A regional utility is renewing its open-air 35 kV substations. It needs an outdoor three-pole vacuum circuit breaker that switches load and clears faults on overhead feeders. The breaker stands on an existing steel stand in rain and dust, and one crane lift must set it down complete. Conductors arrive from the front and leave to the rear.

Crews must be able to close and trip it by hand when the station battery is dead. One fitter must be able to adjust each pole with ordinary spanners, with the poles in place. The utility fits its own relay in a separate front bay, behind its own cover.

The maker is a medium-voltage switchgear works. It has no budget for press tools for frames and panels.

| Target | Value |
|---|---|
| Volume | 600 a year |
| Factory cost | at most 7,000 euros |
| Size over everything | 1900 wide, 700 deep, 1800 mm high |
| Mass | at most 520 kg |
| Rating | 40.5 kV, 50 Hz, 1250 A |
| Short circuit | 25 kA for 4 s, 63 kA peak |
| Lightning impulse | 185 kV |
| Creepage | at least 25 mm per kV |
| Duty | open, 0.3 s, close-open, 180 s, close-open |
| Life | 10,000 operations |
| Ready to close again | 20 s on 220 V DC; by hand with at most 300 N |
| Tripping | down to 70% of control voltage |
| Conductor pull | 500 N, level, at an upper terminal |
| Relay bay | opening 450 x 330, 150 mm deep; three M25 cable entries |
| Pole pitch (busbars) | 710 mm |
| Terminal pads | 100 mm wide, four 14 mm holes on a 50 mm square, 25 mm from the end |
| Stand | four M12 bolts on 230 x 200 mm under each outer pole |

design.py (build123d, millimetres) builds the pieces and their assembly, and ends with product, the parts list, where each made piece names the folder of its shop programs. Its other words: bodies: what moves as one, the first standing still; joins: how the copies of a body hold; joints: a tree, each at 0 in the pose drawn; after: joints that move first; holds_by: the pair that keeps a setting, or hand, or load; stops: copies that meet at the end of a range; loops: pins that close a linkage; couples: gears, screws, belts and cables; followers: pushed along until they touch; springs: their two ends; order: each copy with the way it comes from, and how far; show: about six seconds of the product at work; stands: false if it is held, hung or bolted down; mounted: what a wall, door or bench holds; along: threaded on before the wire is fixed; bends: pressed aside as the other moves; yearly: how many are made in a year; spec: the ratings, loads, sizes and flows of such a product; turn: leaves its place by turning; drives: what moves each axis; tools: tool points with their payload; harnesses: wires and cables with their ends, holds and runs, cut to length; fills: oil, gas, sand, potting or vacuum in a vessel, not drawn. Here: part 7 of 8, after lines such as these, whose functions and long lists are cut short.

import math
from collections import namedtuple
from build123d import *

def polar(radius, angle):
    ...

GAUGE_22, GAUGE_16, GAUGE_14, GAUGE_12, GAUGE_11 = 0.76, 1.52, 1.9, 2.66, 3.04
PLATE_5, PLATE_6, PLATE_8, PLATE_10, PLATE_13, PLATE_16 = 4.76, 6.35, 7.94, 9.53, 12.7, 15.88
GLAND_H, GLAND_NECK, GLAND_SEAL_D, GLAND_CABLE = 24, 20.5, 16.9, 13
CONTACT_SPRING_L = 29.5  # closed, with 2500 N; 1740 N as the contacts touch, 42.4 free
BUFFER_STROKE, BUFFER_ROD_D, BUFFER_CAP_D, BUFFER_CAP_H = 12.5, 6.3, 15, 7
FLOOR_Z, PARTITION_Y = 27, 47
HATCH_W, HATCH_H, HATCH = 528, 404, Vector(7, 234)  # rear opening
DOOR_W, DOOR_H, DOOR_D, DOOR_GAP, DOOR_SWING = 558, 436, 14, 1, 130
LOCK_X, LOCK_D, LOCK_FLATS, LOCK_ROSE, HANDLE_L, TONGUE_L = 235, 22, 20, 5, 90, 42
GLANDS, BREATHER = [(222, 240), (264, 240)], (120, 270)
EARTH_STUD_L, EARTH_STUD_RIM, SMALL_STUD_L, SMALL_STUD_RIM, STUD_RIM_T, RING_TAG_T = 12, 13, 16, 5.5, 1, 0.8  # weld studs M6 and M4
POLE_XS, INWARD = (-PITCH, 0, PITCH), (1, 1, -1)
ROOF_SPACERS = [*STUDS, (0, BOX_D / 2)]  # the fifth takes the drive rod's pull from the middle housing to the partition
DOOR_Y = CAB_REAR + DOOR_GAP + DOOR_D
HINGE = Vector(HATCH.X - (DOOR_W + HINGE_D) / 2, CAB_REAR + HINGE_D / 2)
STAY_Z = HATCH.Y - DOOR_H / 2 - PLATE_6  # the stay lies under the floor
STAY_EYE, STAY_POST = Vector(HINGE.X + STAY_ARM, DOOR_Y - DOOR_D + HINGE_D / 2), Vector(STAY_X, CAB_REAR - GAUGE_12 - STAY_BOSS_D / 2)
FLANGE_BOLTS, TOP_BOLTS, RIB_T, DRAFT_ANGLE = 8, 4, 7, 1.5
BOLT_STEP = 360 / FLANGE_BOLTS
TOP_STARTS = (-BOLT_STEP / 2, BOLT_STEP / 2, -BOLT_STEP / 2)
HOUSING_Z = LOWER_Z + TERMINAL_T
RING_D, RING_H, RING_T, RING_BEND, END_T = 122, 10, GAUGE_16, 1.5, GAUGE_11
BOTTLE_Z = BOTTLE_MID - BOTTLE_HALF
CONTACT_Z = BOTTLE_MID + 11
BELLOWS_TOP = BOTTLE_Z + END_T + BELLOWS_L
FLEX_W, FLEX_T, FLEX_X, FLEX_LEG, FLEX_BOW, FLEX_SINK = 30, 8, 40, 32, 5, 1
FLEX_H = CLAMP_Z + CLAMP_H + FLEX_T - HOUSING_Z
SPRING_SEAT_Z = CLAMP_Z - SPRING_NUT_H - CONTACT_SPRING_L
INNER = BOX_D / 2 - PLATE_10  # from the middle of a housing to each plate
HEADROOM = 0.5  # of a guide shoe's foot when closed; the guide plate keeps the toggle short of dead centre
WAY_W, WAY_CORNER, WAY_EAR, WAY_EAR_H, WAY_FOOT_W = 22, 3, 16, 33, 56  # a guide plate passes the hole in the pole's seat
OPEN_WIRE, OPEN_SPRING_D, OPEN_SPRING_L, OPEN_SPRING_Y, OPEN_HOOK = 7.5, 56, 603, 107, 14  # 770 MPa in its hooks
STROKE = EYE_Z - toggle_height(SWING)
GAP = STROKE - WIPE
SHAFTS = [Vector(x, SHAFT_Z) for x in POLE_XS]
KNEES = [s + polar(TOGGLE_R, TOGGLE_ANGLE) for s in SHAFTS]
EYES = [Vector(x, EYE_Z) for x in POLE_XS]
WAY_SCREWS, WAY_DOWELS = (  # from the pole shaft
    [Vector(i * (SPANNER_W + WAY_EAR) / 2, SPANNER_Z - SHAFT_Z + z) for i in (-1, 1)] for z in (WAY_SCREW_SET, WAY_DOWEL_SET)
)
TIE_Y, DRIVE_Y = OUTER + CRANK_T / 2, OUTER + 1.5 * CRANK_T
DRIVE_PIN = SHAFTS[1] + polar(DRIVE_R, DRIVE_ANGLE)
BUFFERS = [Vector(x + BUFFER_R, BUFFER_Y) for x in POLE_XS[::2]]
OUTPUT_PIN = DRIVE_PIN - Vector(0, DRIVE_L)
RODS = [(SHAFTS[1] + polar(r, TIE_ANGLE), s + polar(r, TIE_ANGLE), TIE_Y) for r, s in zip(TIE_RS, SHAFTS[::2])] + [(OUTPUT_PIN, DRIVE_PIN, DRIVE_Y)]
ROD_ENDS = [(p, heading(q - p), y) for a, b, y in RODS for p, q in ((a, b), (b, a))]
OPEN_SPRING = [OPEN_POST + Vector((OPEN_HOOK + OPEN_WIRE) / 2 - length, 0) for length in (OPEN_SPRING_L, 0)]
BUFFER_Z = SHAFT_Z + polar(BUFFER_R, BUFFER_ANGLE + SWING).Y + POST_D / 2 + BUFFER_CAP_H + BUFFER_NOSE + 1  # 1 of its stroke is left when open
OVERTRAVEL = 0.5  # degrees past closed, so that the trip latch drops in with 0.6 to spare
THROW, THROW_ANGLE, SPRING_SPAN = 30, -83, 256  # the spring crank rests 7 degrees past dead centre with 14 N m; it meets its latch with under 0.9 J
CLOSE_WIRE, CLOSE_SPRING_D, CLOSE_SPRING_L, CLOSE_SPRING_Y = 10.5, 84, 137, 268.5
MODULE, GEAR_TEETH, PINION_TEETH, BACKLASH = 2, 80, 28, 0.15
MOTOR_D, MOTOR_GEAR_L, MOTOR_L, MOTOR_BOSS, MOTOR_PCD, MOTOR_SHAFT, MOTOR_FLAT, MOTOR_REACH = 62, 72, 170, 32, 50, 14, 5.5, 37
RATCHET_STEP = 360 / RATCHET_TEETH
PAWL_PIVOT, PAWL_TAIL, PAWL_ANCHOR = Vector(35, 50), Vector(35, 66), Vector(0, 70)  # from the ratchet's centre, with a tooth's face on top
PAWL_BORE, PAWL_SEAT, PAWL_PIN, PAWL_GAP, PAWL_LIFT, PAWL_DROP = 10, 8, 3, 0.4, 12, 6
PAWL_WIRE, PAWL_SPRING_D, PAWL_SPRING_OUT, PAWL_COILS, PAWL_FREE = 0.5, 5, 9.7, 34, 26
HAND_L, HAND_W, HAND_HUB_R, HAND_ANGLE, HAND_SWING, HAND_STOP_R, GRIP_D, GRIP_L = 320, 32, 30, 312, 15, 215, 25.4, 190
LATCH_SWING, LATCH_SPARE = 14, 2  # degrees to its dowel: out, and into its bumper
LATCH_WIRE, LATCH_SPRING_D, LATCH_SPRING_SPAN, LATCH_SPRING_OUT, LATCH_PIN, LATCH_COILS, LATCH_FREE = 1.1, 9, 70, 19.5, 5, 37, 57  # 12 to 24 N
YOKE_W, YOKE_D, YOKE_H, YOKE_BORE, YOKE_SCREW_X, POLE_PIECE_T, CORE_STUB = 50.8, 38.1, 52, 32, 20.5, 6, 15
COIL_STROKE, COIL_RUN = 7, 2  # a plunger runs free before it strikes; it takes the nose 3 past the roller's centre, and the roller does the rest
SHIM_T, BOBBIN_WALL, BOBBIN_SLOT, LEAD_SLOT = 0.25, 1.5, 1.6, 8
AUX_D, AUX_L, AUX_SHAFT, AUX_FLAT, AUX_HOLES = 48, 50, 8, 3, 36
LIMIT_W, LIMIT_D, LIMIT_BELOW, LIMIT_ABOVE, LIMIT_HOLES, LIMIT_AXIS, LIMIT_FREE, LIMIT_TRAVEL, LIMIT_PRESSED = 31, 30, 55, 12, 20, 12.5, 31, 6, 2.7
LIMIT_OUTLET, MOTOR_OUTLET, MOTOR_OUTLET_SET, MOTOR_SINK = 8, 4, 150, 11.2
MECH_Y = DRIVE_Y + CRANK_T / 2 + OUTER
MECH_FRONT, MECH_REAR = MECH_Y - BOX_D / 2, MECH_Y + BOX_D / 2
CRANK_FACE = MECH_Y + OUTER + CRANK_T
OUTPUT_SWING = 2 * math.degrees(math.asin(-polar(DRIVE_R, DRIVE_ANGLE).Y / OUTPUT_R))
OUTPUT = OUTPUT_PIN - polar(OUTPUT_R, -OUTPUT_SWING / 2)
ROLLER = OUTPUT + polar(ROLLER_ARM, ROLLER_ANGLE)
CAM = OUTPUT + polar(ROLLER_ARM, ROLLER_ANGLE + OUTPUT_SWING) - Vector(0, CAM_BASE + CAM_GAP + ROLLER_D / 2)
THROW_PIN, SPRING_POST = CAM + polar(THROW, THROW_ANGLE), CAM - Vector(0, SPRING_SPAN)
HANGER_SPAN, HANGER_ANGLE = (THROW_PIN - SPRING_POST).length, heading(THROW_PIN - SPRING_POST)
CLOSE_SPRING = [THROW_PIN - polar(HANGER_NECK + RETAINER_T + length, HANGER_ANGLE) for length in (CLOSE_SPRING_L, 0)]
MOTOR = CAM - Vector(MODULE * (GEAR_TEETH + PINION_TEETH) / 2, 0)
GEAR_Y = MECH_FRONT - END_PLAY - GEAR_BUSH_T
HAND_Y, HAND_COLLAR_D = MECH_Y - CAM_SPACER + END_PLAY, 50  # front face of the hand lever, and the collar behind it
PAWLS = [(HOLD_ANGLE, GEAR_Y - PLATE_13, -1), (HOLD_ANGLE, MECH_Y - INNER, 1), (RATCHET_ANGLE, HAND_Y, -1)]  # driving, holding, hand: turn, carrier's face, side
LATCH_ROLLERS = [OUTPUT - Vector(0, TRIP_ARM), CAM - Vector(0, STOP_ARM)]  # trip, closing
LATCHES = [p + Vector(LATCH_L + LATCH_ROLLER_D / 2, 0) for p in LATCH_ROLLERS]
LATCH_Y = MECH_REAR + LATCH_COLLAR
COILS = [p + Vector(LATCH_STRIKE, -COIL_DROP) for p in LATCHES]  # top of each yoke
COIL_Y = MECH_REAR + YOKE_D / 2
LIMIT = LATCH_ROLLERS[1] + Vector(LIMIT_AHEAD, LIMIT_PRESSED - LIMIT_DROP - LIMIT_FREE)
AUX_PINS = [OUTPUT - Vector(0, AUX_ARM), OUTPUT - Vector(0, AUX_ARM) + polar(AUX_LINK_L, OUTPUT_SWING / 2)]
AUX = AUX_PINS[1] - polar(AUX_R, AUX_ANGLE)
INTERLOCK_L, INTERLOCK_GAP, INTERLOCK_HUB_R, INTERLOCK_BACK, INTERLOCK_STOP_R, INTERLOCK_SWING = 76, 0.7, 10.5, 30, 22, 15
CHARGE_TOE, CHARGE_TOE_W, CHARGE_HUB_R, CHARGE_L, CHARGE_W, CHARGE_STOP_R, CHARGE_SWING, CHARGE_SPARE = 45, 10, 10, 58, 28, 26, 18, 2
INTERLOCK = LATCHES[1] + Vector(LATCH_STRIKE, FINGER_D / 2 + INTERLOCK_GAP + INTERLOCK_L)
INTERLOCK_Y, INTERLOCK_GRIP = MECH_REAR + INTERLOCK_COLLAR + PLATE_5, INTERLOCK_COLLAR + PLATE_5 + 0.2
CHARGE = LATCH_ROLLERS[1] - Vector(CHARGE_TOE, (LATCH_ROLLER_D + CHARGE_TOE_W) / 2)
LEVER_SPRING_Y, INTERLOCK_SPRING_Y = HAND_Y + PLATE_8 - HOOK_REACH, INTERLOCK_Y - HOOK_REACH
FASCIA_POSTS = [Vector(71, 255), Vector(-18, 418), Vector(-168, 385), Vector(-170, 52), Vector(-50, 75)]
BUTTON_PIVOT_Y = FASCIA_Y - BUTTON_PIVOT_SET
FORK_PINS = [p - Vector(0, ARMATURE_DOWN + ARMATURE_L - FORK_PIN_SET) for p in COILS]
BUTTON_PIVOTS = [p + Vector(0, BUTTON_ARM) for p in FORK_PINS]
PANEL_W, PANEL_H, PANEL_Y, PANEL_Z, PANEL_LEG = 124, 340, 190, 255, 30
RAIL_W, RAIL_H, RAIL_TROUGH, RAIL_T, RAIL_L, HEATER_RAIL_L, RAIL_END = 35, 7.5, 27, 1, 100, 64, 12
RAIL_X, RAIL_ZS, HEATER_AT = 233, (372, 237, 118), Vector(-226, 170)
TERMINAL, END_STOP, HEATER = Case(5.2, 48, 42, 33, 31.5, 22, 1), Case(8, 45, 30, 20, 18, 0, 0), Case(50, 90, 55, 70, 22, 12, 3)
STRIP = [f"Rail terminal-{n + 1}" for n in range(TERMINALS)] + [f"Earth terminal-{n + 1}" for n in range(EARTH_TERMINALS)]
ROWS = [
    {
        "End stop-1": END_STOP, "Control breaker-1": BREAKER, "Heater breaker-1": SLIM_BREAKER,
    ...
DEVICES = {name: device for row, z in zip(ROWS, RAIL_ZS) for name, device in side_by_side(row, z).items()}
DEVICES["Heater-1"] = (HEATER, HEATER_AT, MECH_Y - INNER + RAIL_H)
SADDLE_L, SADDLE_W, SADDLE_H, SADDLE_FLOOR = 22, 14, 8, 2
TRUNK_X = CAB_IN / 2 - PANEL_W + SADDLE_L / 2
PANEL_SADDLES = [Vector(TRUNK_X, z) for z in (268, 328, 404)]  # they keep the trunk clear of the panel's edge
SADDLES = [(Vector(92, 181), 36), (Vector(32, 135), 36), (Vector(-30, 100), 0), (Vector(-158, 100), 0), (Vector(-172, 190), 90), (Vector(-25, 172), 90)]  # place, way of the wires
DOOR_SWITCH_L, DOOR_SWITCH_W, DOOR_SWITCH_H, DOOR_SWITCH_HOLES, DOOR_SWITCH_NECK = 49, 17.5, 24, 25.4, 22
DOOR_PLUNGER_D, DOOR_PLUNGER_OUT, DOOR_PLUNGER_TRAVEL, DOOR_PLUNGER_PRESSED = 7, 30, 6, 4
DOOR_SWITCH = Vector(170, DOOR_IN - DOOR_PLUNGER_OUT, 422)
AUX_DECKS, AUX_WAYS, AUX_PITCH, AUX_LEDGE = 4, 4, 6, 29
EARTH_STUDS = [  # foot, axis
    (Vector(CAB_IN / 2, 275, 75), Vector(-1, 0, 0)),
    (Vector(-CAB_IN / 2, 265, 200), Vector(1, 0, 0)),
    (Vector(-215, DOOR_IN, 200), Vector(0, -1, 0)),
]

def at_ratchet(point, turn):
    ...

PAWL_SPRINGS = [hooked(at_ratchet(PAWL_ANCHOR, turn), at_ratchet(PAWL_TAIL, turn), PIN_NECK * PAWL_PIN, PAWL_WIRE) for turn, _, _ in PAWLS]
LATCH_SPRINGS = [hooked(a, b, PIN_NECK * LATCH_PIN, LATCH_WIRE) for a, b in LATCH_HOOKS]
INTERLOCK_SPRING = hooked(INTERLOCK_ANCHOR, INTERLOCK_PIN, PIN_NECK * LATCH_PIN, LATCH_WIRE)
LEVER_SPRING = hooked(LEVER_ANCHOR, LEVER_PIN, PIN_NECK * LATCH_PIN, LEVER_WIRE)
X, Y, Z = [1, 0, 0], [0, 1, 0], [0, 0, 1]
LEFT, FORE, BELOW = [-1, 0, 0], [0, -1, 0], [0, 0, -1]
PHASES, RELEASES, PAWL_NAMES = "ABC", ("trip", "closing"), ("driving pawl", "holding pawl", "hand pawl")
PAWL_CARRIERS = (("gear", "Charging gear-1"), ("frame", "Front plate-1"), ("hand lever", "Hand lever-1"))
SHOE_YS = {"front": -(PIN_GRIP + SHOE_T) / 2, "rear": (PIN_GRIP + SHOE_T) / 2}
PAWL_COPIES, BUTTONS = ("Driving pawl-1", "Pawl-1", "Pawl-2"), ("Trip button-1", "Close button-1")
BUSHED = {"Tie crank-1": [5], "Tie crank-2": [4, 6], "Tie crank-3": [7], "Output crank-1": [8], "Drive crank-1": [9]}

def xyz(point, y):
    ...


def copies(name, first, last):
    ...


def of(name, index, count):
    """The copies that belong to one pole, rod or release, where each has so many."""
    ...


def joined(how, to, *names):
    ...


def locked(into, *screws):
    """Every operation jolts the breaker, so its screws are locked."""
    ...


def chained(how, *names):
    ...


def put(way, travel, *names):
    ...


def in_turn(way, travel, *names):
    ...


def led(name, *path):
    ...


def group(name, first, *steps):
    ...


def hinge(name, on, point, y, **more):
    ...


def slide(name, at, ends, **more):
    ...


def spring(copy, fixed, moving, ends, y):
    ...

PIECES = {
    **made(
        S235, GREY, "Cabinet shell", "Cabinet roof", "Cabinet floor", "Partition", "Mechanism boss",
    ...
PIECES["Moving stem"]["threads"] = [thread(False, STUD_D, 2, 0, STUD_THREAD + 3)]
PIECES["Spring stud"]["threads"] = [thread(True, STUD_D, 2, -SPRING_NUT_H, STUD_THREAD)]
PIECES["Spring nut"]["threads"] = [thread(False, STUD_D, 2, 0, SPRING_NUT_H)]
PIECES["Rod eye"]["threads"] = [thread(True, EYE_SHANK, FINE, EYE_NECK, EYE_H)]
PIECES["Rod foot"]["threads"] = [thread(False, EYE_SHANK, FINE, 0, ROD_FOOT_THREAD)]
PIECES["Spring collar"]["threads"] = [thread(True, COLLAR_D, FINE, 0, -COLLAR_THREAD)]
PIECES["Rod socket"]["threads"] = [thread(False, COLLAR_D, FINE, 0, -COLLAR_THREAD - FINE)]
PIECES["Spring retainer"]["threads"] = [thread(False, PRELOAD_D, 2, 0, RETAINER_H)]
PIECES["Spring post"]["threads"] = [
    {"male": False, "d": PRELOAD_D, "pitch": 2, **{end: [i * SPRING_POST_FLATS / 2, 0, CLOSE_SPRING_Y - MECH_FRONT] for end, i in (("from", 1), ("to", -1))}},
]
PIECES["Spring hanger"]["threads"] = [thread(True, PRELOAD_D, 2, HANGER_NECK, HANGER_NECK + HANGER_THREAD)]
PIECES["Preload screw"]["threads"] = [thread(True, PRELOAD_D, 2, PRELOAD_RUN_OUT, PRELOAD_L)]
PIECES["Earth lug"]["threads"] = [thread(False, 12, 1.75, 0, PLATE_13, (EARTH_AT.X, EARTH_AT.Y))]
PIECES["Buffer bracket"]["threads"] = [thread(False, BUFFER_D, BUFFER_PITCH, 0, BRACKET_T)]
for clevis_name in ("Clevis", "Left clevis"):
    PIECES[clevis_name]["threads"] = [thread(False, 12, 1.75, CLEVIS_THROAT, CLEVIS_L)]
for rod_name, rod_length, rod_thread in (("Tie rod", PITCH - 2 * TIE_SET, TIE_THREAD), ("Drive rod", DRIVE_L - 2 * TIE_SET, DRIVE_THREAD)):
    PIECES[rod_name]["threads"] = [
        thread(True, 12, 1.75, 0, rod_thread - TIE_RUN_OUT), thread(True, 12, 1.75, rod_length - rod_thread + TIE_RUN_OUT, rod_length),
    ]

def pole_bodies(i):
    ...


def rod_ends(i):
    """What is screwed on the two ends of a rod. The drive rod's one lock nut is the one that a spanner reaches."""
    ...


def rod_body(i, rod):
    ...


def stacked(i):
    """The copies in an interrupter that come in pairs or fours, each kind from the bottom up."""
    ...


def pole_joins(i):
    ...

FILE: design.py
def pole_steps(i):
    """Brazes an interrupter, fits its current joint and pull rod while a spanner reaches them, closes the pole, and sets that on the beam."""
    n, phase = i + 1, PHASES[i]
    rings, ceramics, arc, edge, cups, supports, contacts = stacked(i)
    seals, link_washers, links, spacers = of("Flange seal", i, 4), of("Link washer", i, 4), of("Toggle link", i, 2), of("Long spacer", i, 2)
    inward, guides = INWARD[i], (2 * n - 1, 2 * n)

    def cemented(kind):
        foot, head = of(f"{kind} flange", i, 2)
        return group(
            f"{kind} {phase}", f"{kind} porcelain-{n}", put(BELOW, 60, foot), put(Z, 60, head),
            {"put": of(f"{kind} cement", i, 2), "in_place": "poured"},
        )

    def bolted(side, kind, row, count, start, lift=27):
        ways = [list(polar(70, start + k * 360 / count)) for k in range(count)]
        return [led(name, [0, 0, side * lift], way) for part in ("washer", "bolt") for name, way in zip(of(f"{kind} {part}", row, count), ways)]

    return [
        cemented("Support"),
        cemented("Housing"),
        group(
            f"fixed end {phase}", f"Fixed stem-{n}", *in_turn(BELOW, 160, f"Fixed end plate-{n}", edge[1]),
            led(f"Getter-{n}", [-10, -3, 0], [0, 0, -160]), *in_turn(BELOW, 160, cups[1], supports[1], contacts[1]),
        ),
        group(f"shield {phase}", f"Shield ring-{n}", put(BELOW, 20, arc[0]), put(Z, 20, arc[1])),
        group(f"moving end {phase}", f"Moving end plate-{n}", put(BELOW, 20, *of("Bottle stud", i, 2))),
        group(
            f"interrupter {phase}", f"Moving stem-{n}",
            *in_turn(BELOW, 180, f"Bellows shield-{n}", f"Bellows-{n}", f"@moving end {phase}"),
            *in_turn(
                Z, 260, cups[0], supports[0], contacts[0], edge[0], rings[0], ceramics[0], rings[1],
                f"@shield {phase}", rings[2], ceramics[1], rings[3], f"@fixed end {phase}",
            ),
        ),
        group(
            f"clamp {phase}", f"Stem clamp-{n}", *in_turn(X, 80, f"Clamp washer-{n}", f"Clamp screw-{n}"),
            put(Y, 80, *of("Flexible link", i, 2)), put(Z, 20, *link_washers[:2]), put(Z, 40, *of("Link bolt", i, 2)),
        ),
        group(f"spring pack {phase}", f"Spring stud-{n}", *in_turn(Z, 110, f"Spring collar-{n}", f"Contact spring-{n}", f"Spring nut-{n}")),
        group(
            f"rod {phase}", f"Pull rod-{n}", {"put": [f"Rod sheath-{n}"], "in_place": "poured"},  # injected in a mould
            put(BELOW, 60, f"Rod foot-{n}"), *in_turn(Z, 60, f"Rod socket-{n}", f"@spring pack {phase}"),
        ),
        group(f"eye {phase}", f"Rod eye-{n}", put(Y, 20, f"Link bush-{n + 9}"), put(Z, 40, f"Wipe nut-{n}")),
        group(
            f"insert {phase}", f"@interrupter {phase}", put(BELOW, 100, f"Stem guide-{n}", f"Filling ring-{n}"),
            put(BELOW, 60, *of("Bottle washer", i, 2)), put(BELOW, 60, *of("Bottle nut", i, 2)), put(BELOW, 100, f"@clamp {phase}"),
            put(FORE, 60, *of("Link pad", i, 2)), put(BELOW, 30, f"Lower terminal-{n}"),
            put(BELOW, 20, *link_washers[2:]), put(BELOW, 40, *of("Pad bolt", i, 2)),
            put(BELOW, 100, f"@rod {phase}"),
        ),
        group(
            f"pole {phase}", f"@insert {phase}", *in_turn(Z, 480, seals[2], f"@Housing {phase}"), *bolted(1, "Flange", 2 * i + 1, FLANGE_BOLTS, 0),
            {"put": [f"Silicone filling-{n}"], "in_place": "poured"},
            *in_turn(Z, 30, seals[3], f"Upper terminal-{n}"), *bolted(-1, "Top", i, TOP_BOLTS, TOP_STARTS[i]),
            put(Z, 20, *of("Stem washer", i, 4)), put(Z, 40, *of("Stem screw", i, 4)),
            *in_turn(Z, 20, f"Cap seal-{n}", f"Top cap-{n}"), put(Z, 20, *of("Cap screw", i, 4)),
            *in_turn(BELOW, 520, seals[1], f"@Support {phase}"), *bolted(-1, "Flange", 2 * i, FLANGE_BOLTS, BOLT_STEP / 2),
            *in_turn(BELOW, 90, f"Pole boot-{n}", f"Boot clip-{n}", f"@eye {phase}"),
        ),
        group(
            f"toggle {phase}", f"Inner crank-{n}", *in_turn(Y, 20, f"Link bush-{n}", links[1]), put(Y, 50, f"Link pin-{n}"),
            put(FORE, 20, links[0]), put(Z, 20, f"Link clip-{n}"), put(FORE, 30, spacers[0]), put(Y, 30, spacers[1]),
        ),
        led(f"@bearing {n}", [0, -30, 0], [inward * 60, 0, 35], [0, -90, 0]), put(Z, 200, f"@toggle {phase}"),
        put(Y, 230, f"Pole shaft-{n}"), put(Y, 110, f"@bearing {n + 3}"),
        *[group(f"guide {k}", f"Guide plate-{k}", put(Y, 30, f"Guide shoe-{k}")) for k in guides], *in_turn(Z, 160, *[f"@guide {k}" for k in guides]),
        *[
            led(name, [0, -22, 0], [0, 0, -30], [inward * WAY_W - p.X, 0, 0], [0, -100, 0])
            for kind in ("dowel", "screw") for name, p in zip(of(f"Guide {kind}", 2 * i, 2), WAY_SCREWS)
        ],
        *[put(Y, 130, *of(f"Guide {kind}", 2 * i + 1, 2)) for kind in ("dowel", "screw")],
        put(Z, 20, seals[0]), put(Z, 160, f"@pole {phase}"), *bolted(1, "Foot", i, FLANGE_BOLTS, BOLT_STEP / 2, lift=37),
        put(Y, 190, f"Guide pin-{n}"), put(Z, 20, f"Guide clip-{n}"), led(f"Pole drier-{n}", [inward * 12, 0, 0], [0, 0, -65], [0, -90, 0]),
    ]


def rod_steps(i, rod):
    ways = [xyz(polar(1, angle + 180), 0) for _, angle, _ in ROD_ENDS[2 * i : 2 * i + 2]]
    return group(f"link rod {i + 1}", rod, *[put(way, 45, name) for way, names in zip(ways, rod_ends(i)) for name in names])


def pawl_steps(i):
    stop, *rest = [f"Pawl {name}-{i + 1}" for name in ("stop", "stud", "pin", "anchor", "spring")]
    return in_turn([0, PAWLS[i][2], 0], 30, stop, PAWL_COPIES[i], *rest)


def coil_steps(i):
    n = i + 1
    return [
        group(f"spool {n}", f"Bobbin-{n}", {"put": [f"Winding-{n}"], "in_place": "wound"}),
        group(f"plug {n}", f"Coil plug-{n}", put(BELOW, 20, f"Coil bush-{n}")),
        group(f"plunger {n}", f"Armature-{n}", put(X, 20, f"Fork pin-{n}")),
        group(f"button {n}", f"Button block-{n}", *in_turn(X, 20, f"Button lever-{n}", f"Link stud-{n + 2}"), put(Y, 20, BUTTONS[i])),
        group(
            f"coil {n}", f"Coil yoke-{n}", *in_turn(Z, 50, f"Coil core-{n}", f"Push pin-{n}", f"Latch bumper-{n}"),
            *in_turn(BELOW, 60, f"@spool {n}", f"@plug {n}", f"Residual shim-{n}", f"@plunger {n}"),
        ),
    ]


RAIL_ROWS = [*[(f"Hat rail-{n}", list(row)) for n, row in enumerate(ROWS, 1)], ("Heater rail-1", ["Heater-1"])]

# Wiring. Two cables enter by the glands and end under the terminal strip X:
#   220 V DC, 0.5 A from the station battery, X1 and X2. Control breaker Q1 feeds the motor M through contactor K1, whose coil lies behind
#     the door switch S3 and the break contact of limit switch S1: the motor runs while the door is shut and the spring is slack.
#   220 V DC, 2.5 A for 60 ms from the station's fused control circuits, returning by X9 to X11. A close order on X4 passes switch S4, which
#     is open at "local", the anti-pumping relay K2, a make contact of S1 and a break contact of auxiliary switch S2 to coil Y2.
#     Once the breaker has closed, S2 picks up K2, which holds itself while the order lasts.
#     A trip order on X5 passes a make contact of S2 to coil Y1.
#     X3 feeds the signals: closed on X6, which also steps the counter P; open on X7; spring charged, by a second make contact of S1, on X8.
#     The station gives its alarm when X8 stays dead for longer than a charge takes, whatever has stopped the motor.
#   230 V AC, 0.25 A from the station service, X12 to X14. Heater breaker Q2 feeds the heater E through the thermostat B.
#   X15 earths the motor, and joins the rail to the cabinet's earth stud; a strap bonds the door.

COIL_AMPS = 2.5
WIRE_Y = PANEL_Y + RAIL_H + TERMINAL.mouth
TRUNK_Y = PANEL_Y + SADDLE_H + 6
TIE_BUNDLES, SADDLE_BUNDLES = (16, 16, 10), (14, 14, 14, 11, 8, 6)  # thickness of what each tie holds
LANES = (RAIL_ZS[0] + 66, (RAIL_ZS[0] + RAIL_ZS[1]) / 2, RAIL_ZS[2] + 51)  # the wires run across over each row
MARKS = {
    "Q1": "Control breaker-1", "Q2": "Heater breaker-1", "B": "Thermostat-1", "E": "Heater-1",
    "K1": "Motor contactor-1", "K2": "Antipump relay-1", "P": "Operations counter-1", "S4": "Remote switch-1",
    **{f"X{n}": name for n, name in enumerate(STRIP, 1)},
}
SIDES = {"top": 1, "foot": -1}
FREE_LENGTHS = {  # of the run that arrives at each hold or end
    "tie 1": 90, "middle": 22, "tie 2": 39, "high": 42, "tie 3": 48, "S2": 100, "S3": 105, "Y1": 115,
    "saddle 1": 73, "saddle 2": 79, "saddle 3": 77, "saddle 4": 135, "saddle 5": 110, "saddle 6": 85, "M": 140, "S1": 130, "Y2": 108, "E foot": 125,
    "lane 1a": 46, "lane 1b": 29, "Q1 top": 32, "Q2 top": 30,
    "lane 2a": 30, "lane 2b": 26, "lane 2c": 27, "Q1 foot": 30, "K1 top": 42, "Q2 foot": 29, "S4 foot": 41, "K2 top": 38, "B foot": 29,
    "lane 3a": 30, "lane 3b": 21, "lane 3c": 21, "lane 3d": 17, "K1 foot": 50, "K2 foot": 32, "P foot": 33,
    **{f"X{n} top": length for n, length in enumerate((27, 31, 35, 41, 27, 31, 35, 41, 27, 31, 35, 26, 30, 34, 39), 1)},
    **{f"X{n} foot": length for n, length in enumerate((65, 62, 60, 58, 57, 57, 57, 58, 60, 62, 65, 58, 58, 70), 1)},
    "gland": 13, "jacket": 27, "stud": 58, "door": 260,
}


def run(start, *stops):
    """From an end or hold to the next ones, by way of any points between them."""
    way, points = [start], []
    for stop in stops:
        if isinstance(stop, str):
            way, points = [*way, FREE_LENGTHS[stop], *points, stop], []
        else:
            points.append(stop)
    return way


def mouths(end):
    """The terminals on one side of a rail device, such as "Q1 top", counted along x."""
    mark, side = end.split()
    case, middle, y = DEVICES[MARKS[mark]]
    at = middle + Vector(0, SIDES[side] * case.height / 2)
    return {"on": MARKS[mark], "by": "ferrule", "at": xyz(at, y + case.mouth), "out": [0, 0, SIDES[side]], "row": X, "pitch": case.width / case.ways}


def leads(copy, at, out, pitch=3):
    return {"on": copy, "by": "lead", "at": at, "out": out, "row": X, "pitch": pitch}


def ring_tag(n, out):
    foot, axis = EARTH_STUDS[n - 1]
    return {"on": f"Earth stud-{n}", "by": "ring M6", "at": list(foot + STUD_RIM_T * axis), "out": out, "row": list(axis)}


def lane(n, start, *stations):
    """A tied bundle across the panel. Each station is its x, and the ends that leave the bundle there."""
    holds = {f"lane {n}{letter}": {"at": [x, WIRE_Y, LANES[n - 1]], "along": X} for letter, (x, *_) in zip("abcdef", stations)}
    runs = [{"via": run(start, *holds), "cover": "ties"}]
    runs += [run(hold, end) for hold, (_, *ends) in zip(holds, stations) for end in ends]
    return {"ends": {end: mouths(end) for _, *ends in stations for end in ends}, "holds": holds, "runs": runs}


def circuit(size, amps, *wires):
    return [[net, a, b, size, amps] for net, a, b in wires]


def field_cable(name, n, kind, first, cores):
    """A station cable through gland n, with its cores on the terminals from the first on."""
    x, y = GLANDS[n - 1]
    feet = [f"X{first + k} foot" for k in range(len(cores))]
    return {
        "name": name, "after": "Tab screw-2",
        "ends": {
            "station": {"by": "open", "at": [x, y, 0], "out": Z},
            "jacket": {"by": "strip", "at": [x, y, FLOOR_Z + 12], "along": Z},
            **{end: mouths(end) for end in feet},
        },
        "holds": {"gland": {"by": f"Gland seal-{n}", "at": [x, y, FLOOR_Z - GAUGE_12 - GLAND_H / 2], "along": Z}},
        "runs": [run("station", "gland", "jacket"), *[run("jacket", end) for end in feet]],
        "cables": [{
            "kind": kind, "d": GLAND_CABLE, "from": "station", "to": "jacket",
            "cores": [[net, str(k), str(k), colour, amps] for k, (net, colour, amps) in enumerate(cores, 1)],
        }],
        "wires": [[net, f"jacket.{k}", f"{end}.1", f"1.5 mm2 {colour}", amps] for k, (end, (net, colour, amps)) in enumerate(zip(feet, cores), 1)],
    }


PANEL_LANES = [
    lane(1, "tie 3", (190, "Q1 top"), (218, "Q2 top")),
    lane(2, "middle", (195, "Q1 foot", "K1 top"), (220, "Q2 foot", "S4 foot", "K2 top"), (246.5, "B foot")),
    lane(
        3, "low", (184, "K1 foot", "X1 top", "X2 top", "X3 top", "X4 top"), (205, "X5 top", "X6 top", "X7 top", "X8 top"),
        (226, "K2 foot", "X9 top", "X10 top", "X11 top"), (243, "P foot", "X12 top", "X13 top", "X14 top", "X15 top"),
    ),
]
AUX_TERMINALS = {
    f"{deck + 1}{way + 1}": xyz(AUX + Vector(AUX_LEDGE, (way - (AUX_WAYS - 1) / 2) * AUX_PITCH), MECH_Y + INNER - (deck + 0.5) * AUX_L / AUX_DECKS)
    for deck in range(AUX_DECKS) for way in range(AUX_WAYS)
}
CONTROL = {
    "name": "Control", "after": "Switch screw-2",
    "ends": {
        **{name: end for part in PANEL_LANES for name, end in part["ends"].items()},
        "E foot": mouths("E foot"),
        "M": leads("Motor case-1", xyz(MOTOR - Vector(0, MOTOR_D / 2 + MOTOR_OUTLET), MECH_Y - INNER + MOTOR_OUTLET_SET), BELOW),
        "S1": leads("Limit switch-1", xyz(LIMIT - Vector(0, LIMIT_BELOW + LIMIT_OUTLET), MECH_REAR + PLATE_8 + LIMIT_D / 2), BELOW),
        "S2": {
            "on": "Auxiliary switch-1", "by": "ferrule",
            "at": xyz(AUX + Vector(AUX_LEDGE, 0), MECH_Y + INNER - 1.5 * AUX_L / AUX_DECKS), "out": X,
            "pins": AUX_TERMINALS,
        },
        "S3": {
            "on": "Door switch-1", "by": "ferrule",
            "at": list(DOOR_SWITCH - (DOOR_SWITCH_W / 2, DOOR_SWITCH_H / 2, 0)), "out": FORE,
            "row": Z, "pitch": AUX_PITCH,
        },
        **{f"Y{n}": leads(f"Winding-{n}", xyz(p - Vector(0, YOKE_H / 2 + LEAD_SLOT), COIL_Y + YOKE_BORE / 2 - 1), Y, 2.4) for n, p in enumerate(COILS, 1)},
    },
    "holds": {
        **{name: hold for part in PANEL_LANES for name, hold in part["holds"].items()},
        **{
            f"tie {n}": {"tie": f"Panel saddle-{n}", "at": xyz(p, PANEL_Y + SADDLE_H + d / 2), "along": Z}
            for n, (p, d) in enumerate(zip(PANEL_SADDLES, TIE_BUNDLES), 1)
        },
        **{
            f"saddle {n}": {"tie": f"Tie saddle-{n}", "at": xyz(p, MECH_REAR + SADDLE_H + d / 2), "along": xyz(polar(1, way), 0)}
            for n, ((p, way), d) in enumerate(zip(SADDLES, SADDLE_BUNDLES), 1)
        },
        "low": {"at": [TRUNK_X - 17, TRUNK_Y + 8, LANES[2] + 13], "along": Z},
        "middle": {"at": [TRUNK_X, TRUNK_Y, LANES[1] - 15], "along": Z},
        "high": {"at": [TRUNK_X - 15, TRUNK_Y + 2, PANEL_SADDLES[1].Y + 35], "along": Z},
    },

    "runs": [
        *[run for part in PANEL_LANES for run in part["runs"]],
        {"via": run("low", "tie 1", "middle", "tie 2", "high", "tie 3"), "cover": "ties"},
        {"via": run("high", [151, 184, 385], "S2"), "cover": "ties"},
        {"via": run("tie 3", "S3"), "cover": "ties"},
        {"via": run("middle", [135, 242, 275], "Y1"), "cover": "sleeve"},
        {"via": run("low", *[f"saddle {n}" for n in range(1, 6)], "M"), "cover": "grey spiral"},
        {"via": run("saddle 3", "S1"), "cover": "grey spiral"},
        {"via": run("saddle 3", "saddle 6", [-12, 238, 204], "Y2"), "cover": "sleeve"},
        {"via": run("saddle 4", [-210, 160, 85], "E foot"), "cover": "grey spiral"},
    ],
    "wires": [
        *circuit("1.5 mm2 red", 0.5, ("M+", "X1 top.1", "Q1 top.1"), ("Q+", "Q1 foot.1", "K1 top.1"), ("A+", "K1 foot.1", "M.1")),
        *circuit("1.5 mm2 black", 0.5, ("M-", "X2 top.1", "Q1 top.2"), ("Q-", "Q1 foot.2", "K1 top.2"), ("A-", "K1 foot.2", "M.2")),
        *circuit("1.5 mm2 grey", 0.1, ("Q+", "Q1 foot.1", "S3.1"), ("SHUT", "S3.2", "S1.1"), ("SLACK", "S1.2", "K1 foot.5"), ("Q-", "K1 top.5", "Q1 foot.2")),
        *circuit(
            "1.5 mm2 grey", COIL_AMPS, ("CLOSE", "X4 top.1", "S4 foot.1"), ("REMOTE", "S4 foot.2", "K2 foot.1"),
            ("ONCE", "K2 foot.2", "S1.3"), ("READY", "S1.4", "S2.11"), ("TRIP", "X5 top.1", "S2.13"),
        ),
        *circuit("0.75 mm2 white", COIL_AMPS, ("Y2+", "S2.12", "Y2.1"), ("CLOSE-", "Y2.2", "X9 top.1"), ("Y1+", "S2.14", "Y1.1"), ("TRIP-", "Y1.2", "X10 top.1")),
        *circuit(
            "1.5 mm2 grey", 0.1, ("REMOTE", "K2 foot.1", "S2.33"), ("HOLD", "S2.34", "K2 top.1"),
            ("HOLD", "S2.34", "K2 top.2"), ("CLOSE-", "K2 foot.3", "X9 top.1"),
        ),
        *circuit(
            "1.5 mm2 grey", 0.1, ("S+", "X3 top.1", "S2.23"), ("S+", "S2.23", "S1.5"),
            ("S+", "X3 top.1", "S2.21"), ("CLOSED", "S2.24", "P foot.1"), ("CLOSED", "P foot.1", "X6 top.1"),
            ("OPEN", "S2.22", "X7 top.1"), ("CHARGED", "S1.6", "X8 top.1"), ("S-", "P foot.2", "X11 top.1"),
        ),
        *circuit("1.5 mm2 brown", 0.25, ("L", "X12 top.1", "Q2 top.1"), ("L1", "Q2 foot.1", "B foot.1"), ("L2", "B foot.2", "E foot.1")),
        *circuit("1.5 mm2 blue", 0.25, ("N", "X13 top.1", "Q2 top.2"), ("N1", "Q2 foot.2", "E foot.2")),
        *circuit("1.5 mm2 green-yellow", 0, ("PE", "X14 top.1", "E foot.3"), ("PE", "X15 top.1", "M.3")),
    ],
}
ORDERS = [
    ("M+", 0.6), ("M-", 0.6), ("S+", 0.3), ("CLOSE", COIL_AMPS), ("TRIP", COIL_AMPS), ("CLOSED", 0.1),
    ("OPEN", 0.1), ("CHARGED", 0.1), ("CLOSE-", COIL_AMPS), ("TRIP-", COIL_AMPS), ("S-", 0.1),
]
HARNESSES = [
    CONTROL,
    field_cable("Control cable", 1, "12x1.5 cable", 1, [(net, "black", amps) for net, amps in ORDERS]),
    field_cable("Heater cable", 2, "3x1.5 armoured cable", len(ORDERS) + 1, [("L", "brown", 0.25), ("N", "blue", 0.25), ("PE", "green-yellow", 0)]),
    {
        "name": "Earth lead", "after": "Tab screw-2", "ends": {"X15 foot": mouths("X15 foot"), "stud": ring_tag(1, FORE)},
        "runs": [run("X15 foot", "stud")], "wires": [["PE", "X15 foot.1", "stud.1", "2.5 mm2 green-yellow"]],
    },
    {
        "name": "Door bond", "after": "Tab screw-2", "ends": {"cabinet": ring_tag(2, BELOW), "door": ring_tag(3, BELOW)},
        "runs": [run("cabinet", [-240, 290, 100], "door")], "wires": [["PE", "cabinet.1", "door.1", "4 mm2 green-yellow flex"]],
    },
]

# The closing latch lifts, and the roller gives way to the cam's nose: each only for a moment of the cam's turn
CAM_FREED = {"closing coil": COIL_STROKE, "output shaft": -OVERTRAVEL}
CAM_SWUNG = 19 * RATCHET_STEP  # about where the sprags catch the cam shaft after closing
SPRING_UP, SPRING_DOWN = (xyz(polar(i, HANGER_ANGLE), 0) for i in (1, -1))

product = {
    "name": "Outdoor 40.5 kV vacuum circuit breaker",
    "yearly": 600,
    "pieces": PIECES,
    "bodies": {
        "frame": ["Beam hood-1"],
        **pole_bodies(0), **pole_bodies(1), **pole_bodies(2),
        "tie rod A": rod_body(0, "Tie rod-1"),
        "tie rod C": rod_body(1, "Tie rod-2"),
        "drive rod": rod_body(2, "Drive rod-1"),
        "output shaft": [
            "Mechanism shaft-1", "Output crank-1", *copies("Roller cheek", 1, 2), "Long spacer-7", "Cheek spacer-1", "Short spacer-1",
            "Link bush-8", "Link pin-10", "Link clip-10", "Latch crank-1", "Roller stud-1", "Link stud-1", "End washer-4", "End bolt-4", "End washer-6", "End bolt-6",
        ],
        "cam roller": ["Cam roller-1", "Roller bearing-3"],
        "gear": ["Charging gear-1", "Gear bush-1", "Pawl stud-1", "Pawl anchor-1", "Pawl stop-1", "Pawl spring-1"],
        "motor": ["Motor shaft-1", "Pinion-1", "Pinion screw-1"],
        "cam shaft": [
            "Cam shaft-1", "Cam-1", "Lever spacer-1", "Holding ratchet-1", "Drive ratchet-1",
            "Spring crank-1", "Throw race-1", "Throw washer-1", "Throw bolt-1", "Roller stud-2", "End washer-5", "End bolt-5", "Crank key-1",
        ],
        "spring post": ["Spring post-1", "End washer-7", "End bolt-7", "Preload screw-1", "Preload nut-1", "Spring retainer-1", "Closing spring-1"],
        "spring hanger": ["Spring hanger-1", "Throw bearing-1", "Hanger rod-1", "Spring retainer-2"],
        "hand lever": ["Hand lever-1", "Hand grip-1", "Grip screw-1", "Pawl stud-3", "Pawl anchor-3", "Pawl stop-3", "Pawl spring-3", "Lever pin-1"],
        "interlock": ["Interlock lever-1", "Interlock pin-1"],
        "charge pointer": ["Charge pointer-1"],
        **{name: [PAWL_COPIES[n - 1], f"Pawl pin-{n}"] for n, name in enumerate(PAWL_NAMES, 1)},
        **{f"{name} roller": [f"Latch roller-{n}", f"Roller bearing-{n}"] for n, name in enumerate(RELEASES, 1)},
        **{f"{name} latch": [f"Latch-{n}", f"Latch pin-{n}", f"Latch bearing-{n}"] for n, name in enumerate(RELEASES, 1)},
        **{f"{name} coil": [f"Armature-{n}", f"Residual shim-{n}", f"Push pin-{n}", f"Fork pin-{n}"] for n, name in enumerate(RELEASES, 1)},
        **{f"{name} button": [f"Button lever-{n}", BUTTONS[n - 1]] for n, name in enumerate(RELEASES, 1)},
        "buffer A": ["Buffer rod-1"],
        "buffer C": ["Buffer rod-2"],
        "limit plunger": ["Limit plunger-1"],
        "switch link": ["Switch link-1"],
        "pointer": ["Auxiliary shaft-1", "Position pointer-1", "Pointer washer-1", "Pointer screw-1", "Link stud-2"],
        "door": [
            "Door-1", "Door seal-1", *copies("Door knuckle", 1, 2), "Lock body-1", "Lock nut-1", *copies("Door pane", 1, 2), *copies("Pane gasket", 1, 2),
            *[name for kind in ("stud", "spacer", "washer", "nut") for name in copies(f"Pane {kind}", 1, 8)],
            *copies("Door rail", 1, 2), *copies("Door stile", 1, 2),
            "Stay lug-1", "Stay bush-2", "Stay washer-2", "Stay screw-2", "Earth stud-3", "Earth washer-3", "Earth nut-3",
        ],
        "door stay": ["Door stay-1"],
        "door plunger": ["Door plunger-1"],
        "door handle": ["Door handle-1", "Lock tongue-1", "Tongue bolt-1"],
    },
    "joins": [
        # MIG fillet welds; the studs are gun-welded, and the weld nuts projection-welded
        *joined("weld", "Cabinet shell-1", "Cabinet roof-1", "Cabinet floor-1", "Partition-1", "Door frame-1", "Control panel-1", "Earth lug-1"),
        *joined("weld", "Partition-1", *copies("Mechanism boss", 1, 4), "Cabinet roof-1"),
        *joined("weld", "Cabinet roof-1", *copies("Roof stud", 1, 4), *copies("Roof spacer", 1, len(ROOF_SPACERS)), "Switch tab-1"),
        *joined("weld", "Cabinet shell-1", *copies("Earth stud", 1, 2)),
        *joined("weld", "Cabinet floor-1", "Stay boss-1", *copies("Mechanism skid", 1, 2)),
        *joined("weld", "Door frame-1", *copies("Frame knuckle", 1, 4)),
        *[join for i in (0, 1) for join in joined("press", f"Hinge pin-{i + 1}", *of("Frame knuckle", i, 2))],
        *joined("weld", "Door-1", *[f"Door {name}-{n}" for name in ("knuckle", "rail", "stile") for n in (1, 2)], "Stay lug-1", "Earth stud-3"),
        *joined("weld", "Door-1", *copies("Pane stud", 1, 8)),
        *joined("glue", "Door seal-1", *copies("Door rail", 1, 2), *copies("Door stile", 1, 2)),
        *joined(
            "weld", "Beam hood-1", "Beam floor-1", "Beam sill-1",
            *[f"Pole seat {phase}-1" for phase in PHASES], *copies("Housing plate", 1, 6),
            *copies("Housing side", 1, 6),
        ),
        *joined(
            "weld", "Beam hood-1",
            *[f"{name}-{n}" for name in ("Beam end", "Window rail", "Window stile", "Cover stile") for n in (1, 2)],
            *copies("Lifting boss", 1, 4), *copies("Weld nut", 1, 3 * FLANGE_BOLTS),
        ),
        ["Cover rail-1", "Beam sill-1", "weld"], ["Cover rail-2", "Beam hood-1", "weld"],
        *joined("weld", "Beam floor-1", "Beam sill-1", "Passage curb-1", "Earth pad-1", *copies("Housing plate", 1, 6)),
        ["Anchor lug-1", "Housing side-4", "weld"], *joined("weld", "Housing side-4", *copies("Housing plate", 3, 4)),
        *joined("weld", "Buffer bracket-1", "Housing plate-2", "Housing side-2"), *joined("weld", "Buffer bracket-2", "Housing plate-6", "Housing side-6"),
        *pole_joins(0), *pole_joins(1), *pole_joins(2),
        *[[f"Link bush-{n}", name, "press"] for name, bushes in BUSHED.items() for n in bushes],
        *[
            join
            for n, plate in enumerate([*[f"Housing plate-{k}" for k in (1, 3, 5, 2, 4, 6)], "Front plate-1", "Front plate-1", "Rear plate-1"], 1)
            for join in chained("press", f"Shaft bearing-{n}", f"Bearing cap-{n}", plate)
        ],
        ["Shaft bearing-10", "Backstop cap-1", "press"], ["Spring crank-1", "Cam shaft-1", "press"],
        *chained("press", "Indicator pin-1", "Indicator crank-1", "Pole shaft-2"),
        ["Buffer striker-1", "Buffer crank-1", "press"], ["Buffer striker-2", "Buffer crank-2", "press"], ["Crank post-1", "Tie crank-3", "press"],
        *joined("press", "Latch crank-1", "Roller stud-1", "Link stud-1"),
        ["Roller stud-2", "Spring crank-1", "press"], ["Throw bearing-1", "Spring hanger-1", "press"], ["Hanger rod-1", "Spring hanger-1", "glue"],
        *joined("press", "Front plate-1", "Front post bush-1", "Pawl lifter-1"), ["Rear post bush-1", "Rear plate-1", "press"],
        *locked("Spring crank-1", "Throw bolt-1"), *locked("Spring retainer-2", "Spring hanger-1"), *locked("Spring retainer-1", "Preload screw-1"),
        *[join for n in range(1, len(FASCIA_POSTS) + 1) for join in locked(f"Cover standoff-{n}", "Rear plate-1", f"Cover screw-{n}")],
        *[join for i in (0, 1) for join in locked(f"Button block-{i + 1}", *of("Block screw", i, 2))],
        ["Link stud-2", "Position pointer-1", "press"], ["Gear bush-1", "Charging gear-1", "press"], ["Roller bearing-3", "Cam roller-1", "press"],
        *[
            join
            for n, (_, carrier) in enumerate(PAWL_CARRIERS, 1)
            for join in (*joined("press", carrier, f"Pawl stud-{n}", f"Pawl anchor-{n}", f"Pawl stop-{n}"), [f"Pawl pin-{n}", PAWL_COPIES[n - 1], "press"])
        ],
        *[join for n in (1, 2) for join in (
            *joined("press", "Rear plate-1", f"Latch stud-{n}", f"Latch stop-{n}", f"Latch anchor-{n}"),
            *joined("press", f"Latch-{n}", f"Latch pin-{n}", f"Latch bearing-{n}"),
            *joined("press", f"Coil yoke-{n}", f"Coil core-{n}", f"Coil plug-{n}"), *locked(f"Coil yoke-{n}", f"Latch bumper-{n}"),
            [f"Roller bearing-{n}", f"Latch roller-{n}", "press"], [f"Push pin-{n}", f"Armature-{n}", "press"],
            [f"Winding-{n}", f"Bobbin-{n}", "glue"], [f"Residual shim-{n}", f"Armature-{n}", "glue"], [BUTTONS[n - 1], f"Button lever-{n}", "glue"],
            [f"Coil bush-{n}", f"Coil plug-{n}", "press"], [f"Fork pin-{n}", f"Armature-{n}", "press"], [f"Link stud-{n + 2}", f"Button block-{n}", "press"],
        )],
        *joined("press", "Rear plate-1", "Interlock stud-1", "Interlock stop-1", "Interlock pin-2", "Pawl stud-4", "Pointer stop-1"),
        ["Interlock pin-1", "Interlock lever-1", "press"], ["Lever pin-1", "Hand lever-1", "press"], ["Lever pin-2", "Front plate-1", "press"],
        *[join for rail_name, row in RAIL_ROWS for join in joined("snap", rail_name, *row)],
        *[
            join
            for n, shaft in enumerate([*copies("Pole shaft", 1, 3), "Mechanism shaft-1", "Cam shaft-1", "Mechanism shaft-1", "Spring post-1"], 1)
            for join in locked(shaft, f"End bolt-{n}")
        ],
        *[join for n, pillar_name in enumerate(2 * copies("Pillar", 1, 5), 1) for join in locked(pillar_name, f"Pillar screw-{n}")],
        *[join for n in range(1, 5) for join in locked(f"Mechanism boss-{n}", f"Mechanism bolt-{n}")],
        *[join for n in range(1, 4) for join in locked(f"Guard standoff-{n}", f"Guard screw-{n}")],
        *locked("Front plate-1", *copies("Guard standoff", 1, 3)), *locked("Rear plate-1", *copies("Coil screw", 1, 4), *copies("Limit screw", 1, 2)),
        *locked("Motor case-1", *copies("Motor screw", 1, 4)), *locked("Pinion-1", "Pinion screw-1"), *locked("Hand grip-1", "Grip screw-1"),
        *locked("Auxiliary switch-1", *copies("Switch screw", 1, 2)), *locked("Auxiliary shaft-1", "Pointer screw-1"),
        *locked("Left clevis-3", "Drive rod-1"), *locked("Stay boss-1", "Stay screw-1"), *locked("Stay lug-1", "Stay screw-2"), *locked("Door handle-1", "Tongue bolt-1"),
    ],
    "joints": [
        hinge(
            "output shaft", "frame", OUTPUT, MECH_Y, range=[-OVERTRAVEL, OUTPUT_SWING],
            after={"trip coil": COIL_STROKE}, holds_by=["Latch roller-1", "Latch-1"],
        ),
        hinge("drive rod", "output shaft", OUTPUT_PIN, DRIVE_Y),
        *[hinge(f"shaft {phase}", "frame", p, 0) for phase, p in zip(PHASES, SHAFTS)],
        *[hinge(f"tie rod {phase}", "shaft B", a, y) for phase, (a, _, y) in zip("AC", RODS)],
        *[hinge(f"toggle {phase}", f"shaft {phase}", p, 0) for phase, p in zip(PHASES, KNEES)],
        *[slide(f"pull rod {phase}", xyz(p, 0), [-STROKE, HEADROOM]) for phase, p in zip(PHASES, EYES)],
        *[slide(f"{side} shoe {phase}", xyz(p, y), [-STROKE, HEADROOM]) for phase, p in zip(PHASES, EYES) for side, y in SHOE_YS.items()],
        *[slide(f"contact {phase}", [x, 0, BOTTLE_Z], [-GAP, 0]) for phase, x in zip(PHASES, POLE_XS)],
        *[slide(f"buffer {phase}", [p.X, p.Y, BUFFER_Z], [0, BUFFER_STROKE]) for phase, p in zip("AC", BUFFERS)],
        hinge("gear", "frame", CAM, GEAR_Y, after=CAM_FREED),
        hinge("motor", "frame", MOTOR, MECH_FRONT),
        hinge("cam shaft", "gear", CAM, MECH_Y, after=CAM_FREED),  # it runs in the frame, one way only, and the gear's pawl takes it along
        hinge("spring post", "frame", SPRING_POST, MECH_Y),
        slide(
            "spring hanger", xyz(CLOSE_SPRING[0], CLOSE_SPRING_Y), [SPRING_SPAN + i * THROW - HANGER_SPAN for i in (-1, 1)],
            on="spring post", axis=xyz(polar(1, HANGER_ANGLE), 0),
        ),
        hinge("hand lever", "frame", CAM, HAND_Y, range=[0, HAND_SWING], holds_by="hand"),  # its spring takes it back to the lower pillar
        *[hinge(name, on, at_ratchet(PAWL_PIVOT, turn), y, range=[-PAWL_LIFT, PAWL_DROP]) for name, (on, _), (turn, y, _) in zip(PAWL_NAMES, PAWL_CARRIERS, PAWLS)],
        hinge("cam roller", "output shaft", ROLLER, MECH_Y),
        *[hinge(f"{name} roller", on, p, LATCH_Y) for name, on, p in zip(RELEASES, ("output shaft", "cam shaft"), LATCH_ROLLERS)],
        *[hinge(f"{name} latch", "frame", p, LATCH_Y, range=[0, LATCH_SWING]) for name, p in zip(RELEASES, LATCHES)],
        slide("trip coil", xyz(COILS[0], COIL_Y), [0, COIL_STROKE]),
        slide("closing coil", xyz(COILS[1], COIL_Y), [0, COIL_STROKE], after={"output shaft": OUTPUT_SWING}),
        *[hinge(f"{name} button", "frame", p, BUTTON_PIVOT_Y, axis=LEFT) for name, p in zip(RELEASES, BUTTON_PIVOTS)],
        hinge("interlock", "frame", INTERLOCK, INTERLOCK_Y, range=[0, INTERLOCK_SWING]),
        hinge("charge pointer", "frame", CHARGE, MECH_REAR, range=[-CHARGE_SPARE, CHARGE_SWING]),
        slide("limit plunger", xyz(LIMIT, MECH_REAR + PLATE_8 + LIMIT_AXIS), [LIMIT_PRESSED - LIMIT_TRAVEL, LIMIT_PRESSED]),
        hinge("switch link", "output shaft", AUX_PINS[0], CRANK_FACE),
        hinge("pointer", "frame", AUX, MECH_Y),
        {
            "name": "door", "type": "hinge", "on": "frame", "moves": "door", "at": [HINGE.X, HINGE.Y, HATCH.Y], "axis": Z,
            "range": [0, DOOR_SWING], "after": {"door handle": -90}, "holds_by": ["Lock tongue-1", "Door frame-1"],
        },
        hinge("door handle", "door", HATCH + Vector(LOCK_X, 0), DOOR_Y, range=[-90, 0], holds_by=["Lock body-1", "Door handle-1"]),
        {"name": "door stay", "type": "hinge", "on": "door", "moves": "door stay", "at": [STAY_EYE.X, STAY_EYE.Y, STAY_Z - GAUGE_11 / 2], "axis": Z},
        slide(
            "door plunger", list(DOOR_SWITCH + (-DOOR_SWITCH_W / 2, DOOR_SWITCH_NECK, 0)),
            [DOOR_PLUNGER_PRESSED - DOOR_PLUNGER_TRAVEL, DOOR_PLUNGER_PRESSED], axis=Y,
        ),
    ],
    "loops": [
        {"between": ["drive rod", "shaft B"], "at": xyz(DRIVE_PIN, DRIVE_Y), "axis": FORE},
        *[{"between": [f"tie rod {phase}", f"shaft {phase}"], "at": xyz(b, y), "axis": FORE} for phase, (_, b, y) in zip("AC", RODS)],
        *[{"between": [f"toggle {phase}", f"pull rod {phase}"], "at": xyz(p, 0), "axis": FORE} for phase, p in zip(PHASES, EYES)],
        *[
            {"between": [f"{side} shoe {phase}", f"pull rod {phase}"], "at": xyz(p, y), "axis": FORE}
            for phase, p in zip(PHASES, EYES) for side, y in SHOE_YS.items()
        ],
        {"between": ["spring hanger", "cam shaft"], "at": xyz(THROW_PIN, CLOSE_SPRING_Y), "axis": FORE},
        *[{"between": [f"{name} button", f"{name} coil"], "type": "slot", "at": xyz(p, COIL_Y), "axis": X, "along": Y} for name, p in zip(RELEASES, FORK_PINS)],
        {"between": ["switch link", "pointer"], "at": xyz(AUX_PINS[1], CRANK_FACE), "axis": FORE},
        {
            "between": ["door stay", "frame"], "type": "slot",
            "at": [STAY_POST.X, STAY_POST.Y, STAY_Z - GAUGE_11 / 2], "axis": Z,
            "along": list((STAY_POST - STAY_EYE).normalized()),
        },
    ],
    "stops": [
        {"joint": "output shaft", "at": OUTPUT_SWING, "between": ["Guide shoe-3", "Guide plate-3"]},
        {"joint": "hand lever", "at": 0, "between": ["Hand lever-1", "Pillar-1"]},
        {"joint": "hand lever", "at": HAND_SWING, "between": ["Hand lever-1", "Pillar-2"]},
        {"joint": "interlock", "at": INTERLOCK_SWING, "between": ["Interlock lever-1", "Interlock stop-1"]},
        {"joint": "charge pointer", "at": CHARGE_SWING, "between": ["Charge pointer-1", "Pointer stop-1"]},
        {"joint": "door", "at": DOOR_SWING, "between": ["Door stay-1", "Stay bush-1"]},
        *[
            {"joint": f"{name} coil", "at": at, "between": [f"{part}-{n}", f"Coil core-{n}"]}
            for n, name in enumerate(RELEASES, 1)
            for at, part in ((0, "Push pin"), (COIL_STROKE, "Residual shim"))
        ],
    ],
    "couples": [{"follows": "motor", "drive": "gear", "ratio": -GEAR_TEETH / PINION_TEETH, "between": ["Pinion-1", "Charging gear-1"]}],
    "followers": [
        *[{"joint": f"contact {phase}", "between": [f"Spring stud-{n}", f"Spring collar-{n}"], "toward": 1} for n, phase in enumerate(PHASES, 1)],
        *[{"joint": f"buffer {phase}", "between": [f"Buffer rod-{n}", f"Buffer striker-{n}"], "toward": -1} for n, phase in enumerate("AC", 1)],
        *[{"joint": f"{name} latch", "between": [f"Latch-{n}", f"Push pin-{n}", f"Latch roller-{n}"], "toward": -1} for n, name in enumerate(RELEASES, 1)],
        {"joint": "driving pawl", "between": ["Driving pawl-1", "Drive ratchet-1", "Pawl lifter-1"], "toward": 1},
        *[{"joint": name, "between": [copy, "Holding ratchet-1"], "toward": 1} for name, copy in zip(PAWL_NAMES[1:], PAWL_COPIES[1:])],
        {"joint": "interlock", "between": ["Interlock lever-1", "Latch crank-1", "Latch-2"], "toward": -1},
        {"joint": "charge pointer", "between": ["Charge pointer-1", "Latch roller-2"], "toward": 1},
        {"joint": "limit plunger", "between": ["Limit plunger-1", "Spring crank-1"], "toward": 1},
        {"joint": "door plunger", "between": ["Door plunger-1", "Door-1"], "toward": 1},
    ],
    "bends": [*[[f"Pole boot-{n}", f"Rod foot-{n}"] for n in (1, 2, 3)], ["Drive boot-1", "Drive rod-1"], ["Drive boot-1", "Left clevis-3"]],
    "springs": [
        spring("Opening spring-1", "frame", "shaft C", OPEN_SPRING, OPEN_SPRING_Y),
        spring("Closing spring-1", "spring post", "spring hanger", CLOSE_SPRING, CLOSE_SPRING_Y),
        *[
            {
                "copy": f"Contact spring-{n}", "from": [f"pull rod {phase}", [x, 0, SPRING_SEAT_Z]],
                "to": [f"contact {phase}", [x, 0, SPRING_SEAT_Z + CONTACT_SPRING_L]],
            }
            for n, (phase, x) in enumerate(zip(PHASES, POLE_XS), 1)
        ],
        *[
            {"copy": f"Bellows-{n}", "from": ["frame", [x, 0, BOTTLE_Z + END_T]], "to": [f"contact {phase}", [x, 0, BELLOWS_TOP]]}
            for n, (phase, x) in enumerate(zip(PHASES, POLE_XS), 1)
        ],
        *[
            {
                "copy": link, "from": ["frame", [x + side * FLEX_X, -FLEX_LEG, HOUSING_Z + FLEX_T / 2]],
                "to": [f"contact {PHASES[i]}", [x + side * FLEX_X, -FLEX_LEG, HOUSING_Z + FLEX_H - FLEX_T / 2]],
            }
            for i, x in enumerate(POLE_XS) for side, link in zip((-1, 1), of("Flexible link", i, 2))
        ],
        *[
            spring(f"Pawl spring-{i + 1}", PAWL_CARRIERS[i][0], PAWL_NAMES[i], PAWL_SPRINGS[i], y + side * PAWL_SPRING_OUT)
            for i, (_, y, side) in enumerate(PAWLS)
        ],
        *[spring(f"Latch spring-{i + 1}", "frame", f"{name} latch", LATCH_SPRINGS[i], MECH_REAR + LATCH_SPRING_OUT) for i, name in enumerate(RELEASES)],
        spring("Latch spring-3", "frame", "interlock", INTERLOCK_SPRING, INTERLOCK_SPRING_Y),
        spring("Lever spring-1", "frame", "hand lever", LEVER_SPRING, LEVER_SPRING_Y),
    ],
    "drives": [
        {"joint": "gear", "by": ["Motor case-1", "Motor shaft-1"], "rated": 95, "peak": 135, "speed": 25.2, "brake": False},
        # the coils pull 95 N at the full gap and 200 N closed, and only for a pulse
        *[
            {"joint": f"{name} coil", "by": [f"Winding-{n}", f"Armature-{n}"], "rated": 95, "peak": 200, "speed": 800, "brake": False}
            for n, name in enumerate(RELEASES, 1)
        ],
    ],
    "tools": [{"on": of("Contact", i, 2)[0], "at": [x, 0, CONTACT_Z], "payload_kg": 0} for i, x in enumerate(POLE_XS)],
    "fills": [{"in": of("Ceramic", i, 2)[0], "of": "vacuum", "litres": 2.3} for i in range(3)],
    "harnesses": HARNESSES,
    "order": [  # weldments are painted before anything is fitted to them, and tension springs are stretched on to their pins
        {"put": ["Beam hood-1"]}, put(BELOW, 240, *copies("Weld nut", 1, 3 * FLANGE_BOLTS)),
        put(BELOW, 240, *copies("Housing plate", 1, 6)), put(BELOW, 240, *copies("Housing side", 1, 6)),
        put(BELOW, 240, *copies("Lifting boss", 1, 4), "Anchor lug-1"), put(Y, 180, *copies("Buffer bracket", 1, 2)),
        put(BELOW, 240, *copies("Beam end", 1, 2)), put(BELOW, 20, "Beam floor-1"), put(Y, 120, "Passage curb-1"), put(Y, 20, "Beam sill-1"), put(BELOW, 20, "Earth pad-1"),
        put(FORE, 20, *copies("Window rail", 1, 2)), put(FORE, 20, *copies("Window stile", 1, 2)),
        put(Y, 20, *copies("Cover rail", 1, 2)), put(Y, 20, *copies("Cover stile", 1, 2)),
        *[group(f"seat {phase}", f"Pole seat {phase}-1", put(BELOW, 20, f"Vent block-{n}")) for n, phase in enumerate(PHASES, 1)],
        *in_turn(Z, 60, *[f"@seat {phase}" for phase in PHASES]), put(Z, 40, *copies("Eye bolt", 1, 4)),
        *[group(f"bearing {n}", f"Bearing cap-{n}", put(FORE if n in (1, 2, 3, 7, 8) else Y, 30, f"Shaft bearing-{n}")) for n in range(1, 10)],
        group("backstop", "Backstop cap-1", put(Y, 30, "Shaft bearing-10"), put(FORE, 30, "Sprag clutch-1")),
        *pole_steps(0), *pole_steps(1), *pole_steps(2),
        *[group(f"bushed {name}", name, put(Y, 20, *[f"Link bush-{n}" for n in bushes])) for name, bushes in BUSHED.items()],
        group(
            "output shaft", "Mechanism shaft-1",
            *in_turn(
                Y, 120, "Long spacer-7", "Roller cheek-1", "Cheek spacer-1", "Cam roller-1",
                "Roller bearing-3", "Roller cheek-2", "Short spacer-1", "Link pin-10",
            ),
            put(Z, 30, "Link clip-10"),
        ),
        group(
            "hand lever", "Hand lever-1", *pawl_steps(2), put(Y, 20, "Hand grip-1", "Lever spacer-1"),
            *in_turn(FORE, 40, "Grip screw-1", "Lever pin-1", "Lever spring-1"),
        ),
        group("cam shaft", "Cam shaft-1", *in_turn(Y, 120, "Holding ratchet-1", "@hand lever", "Cam-1")),
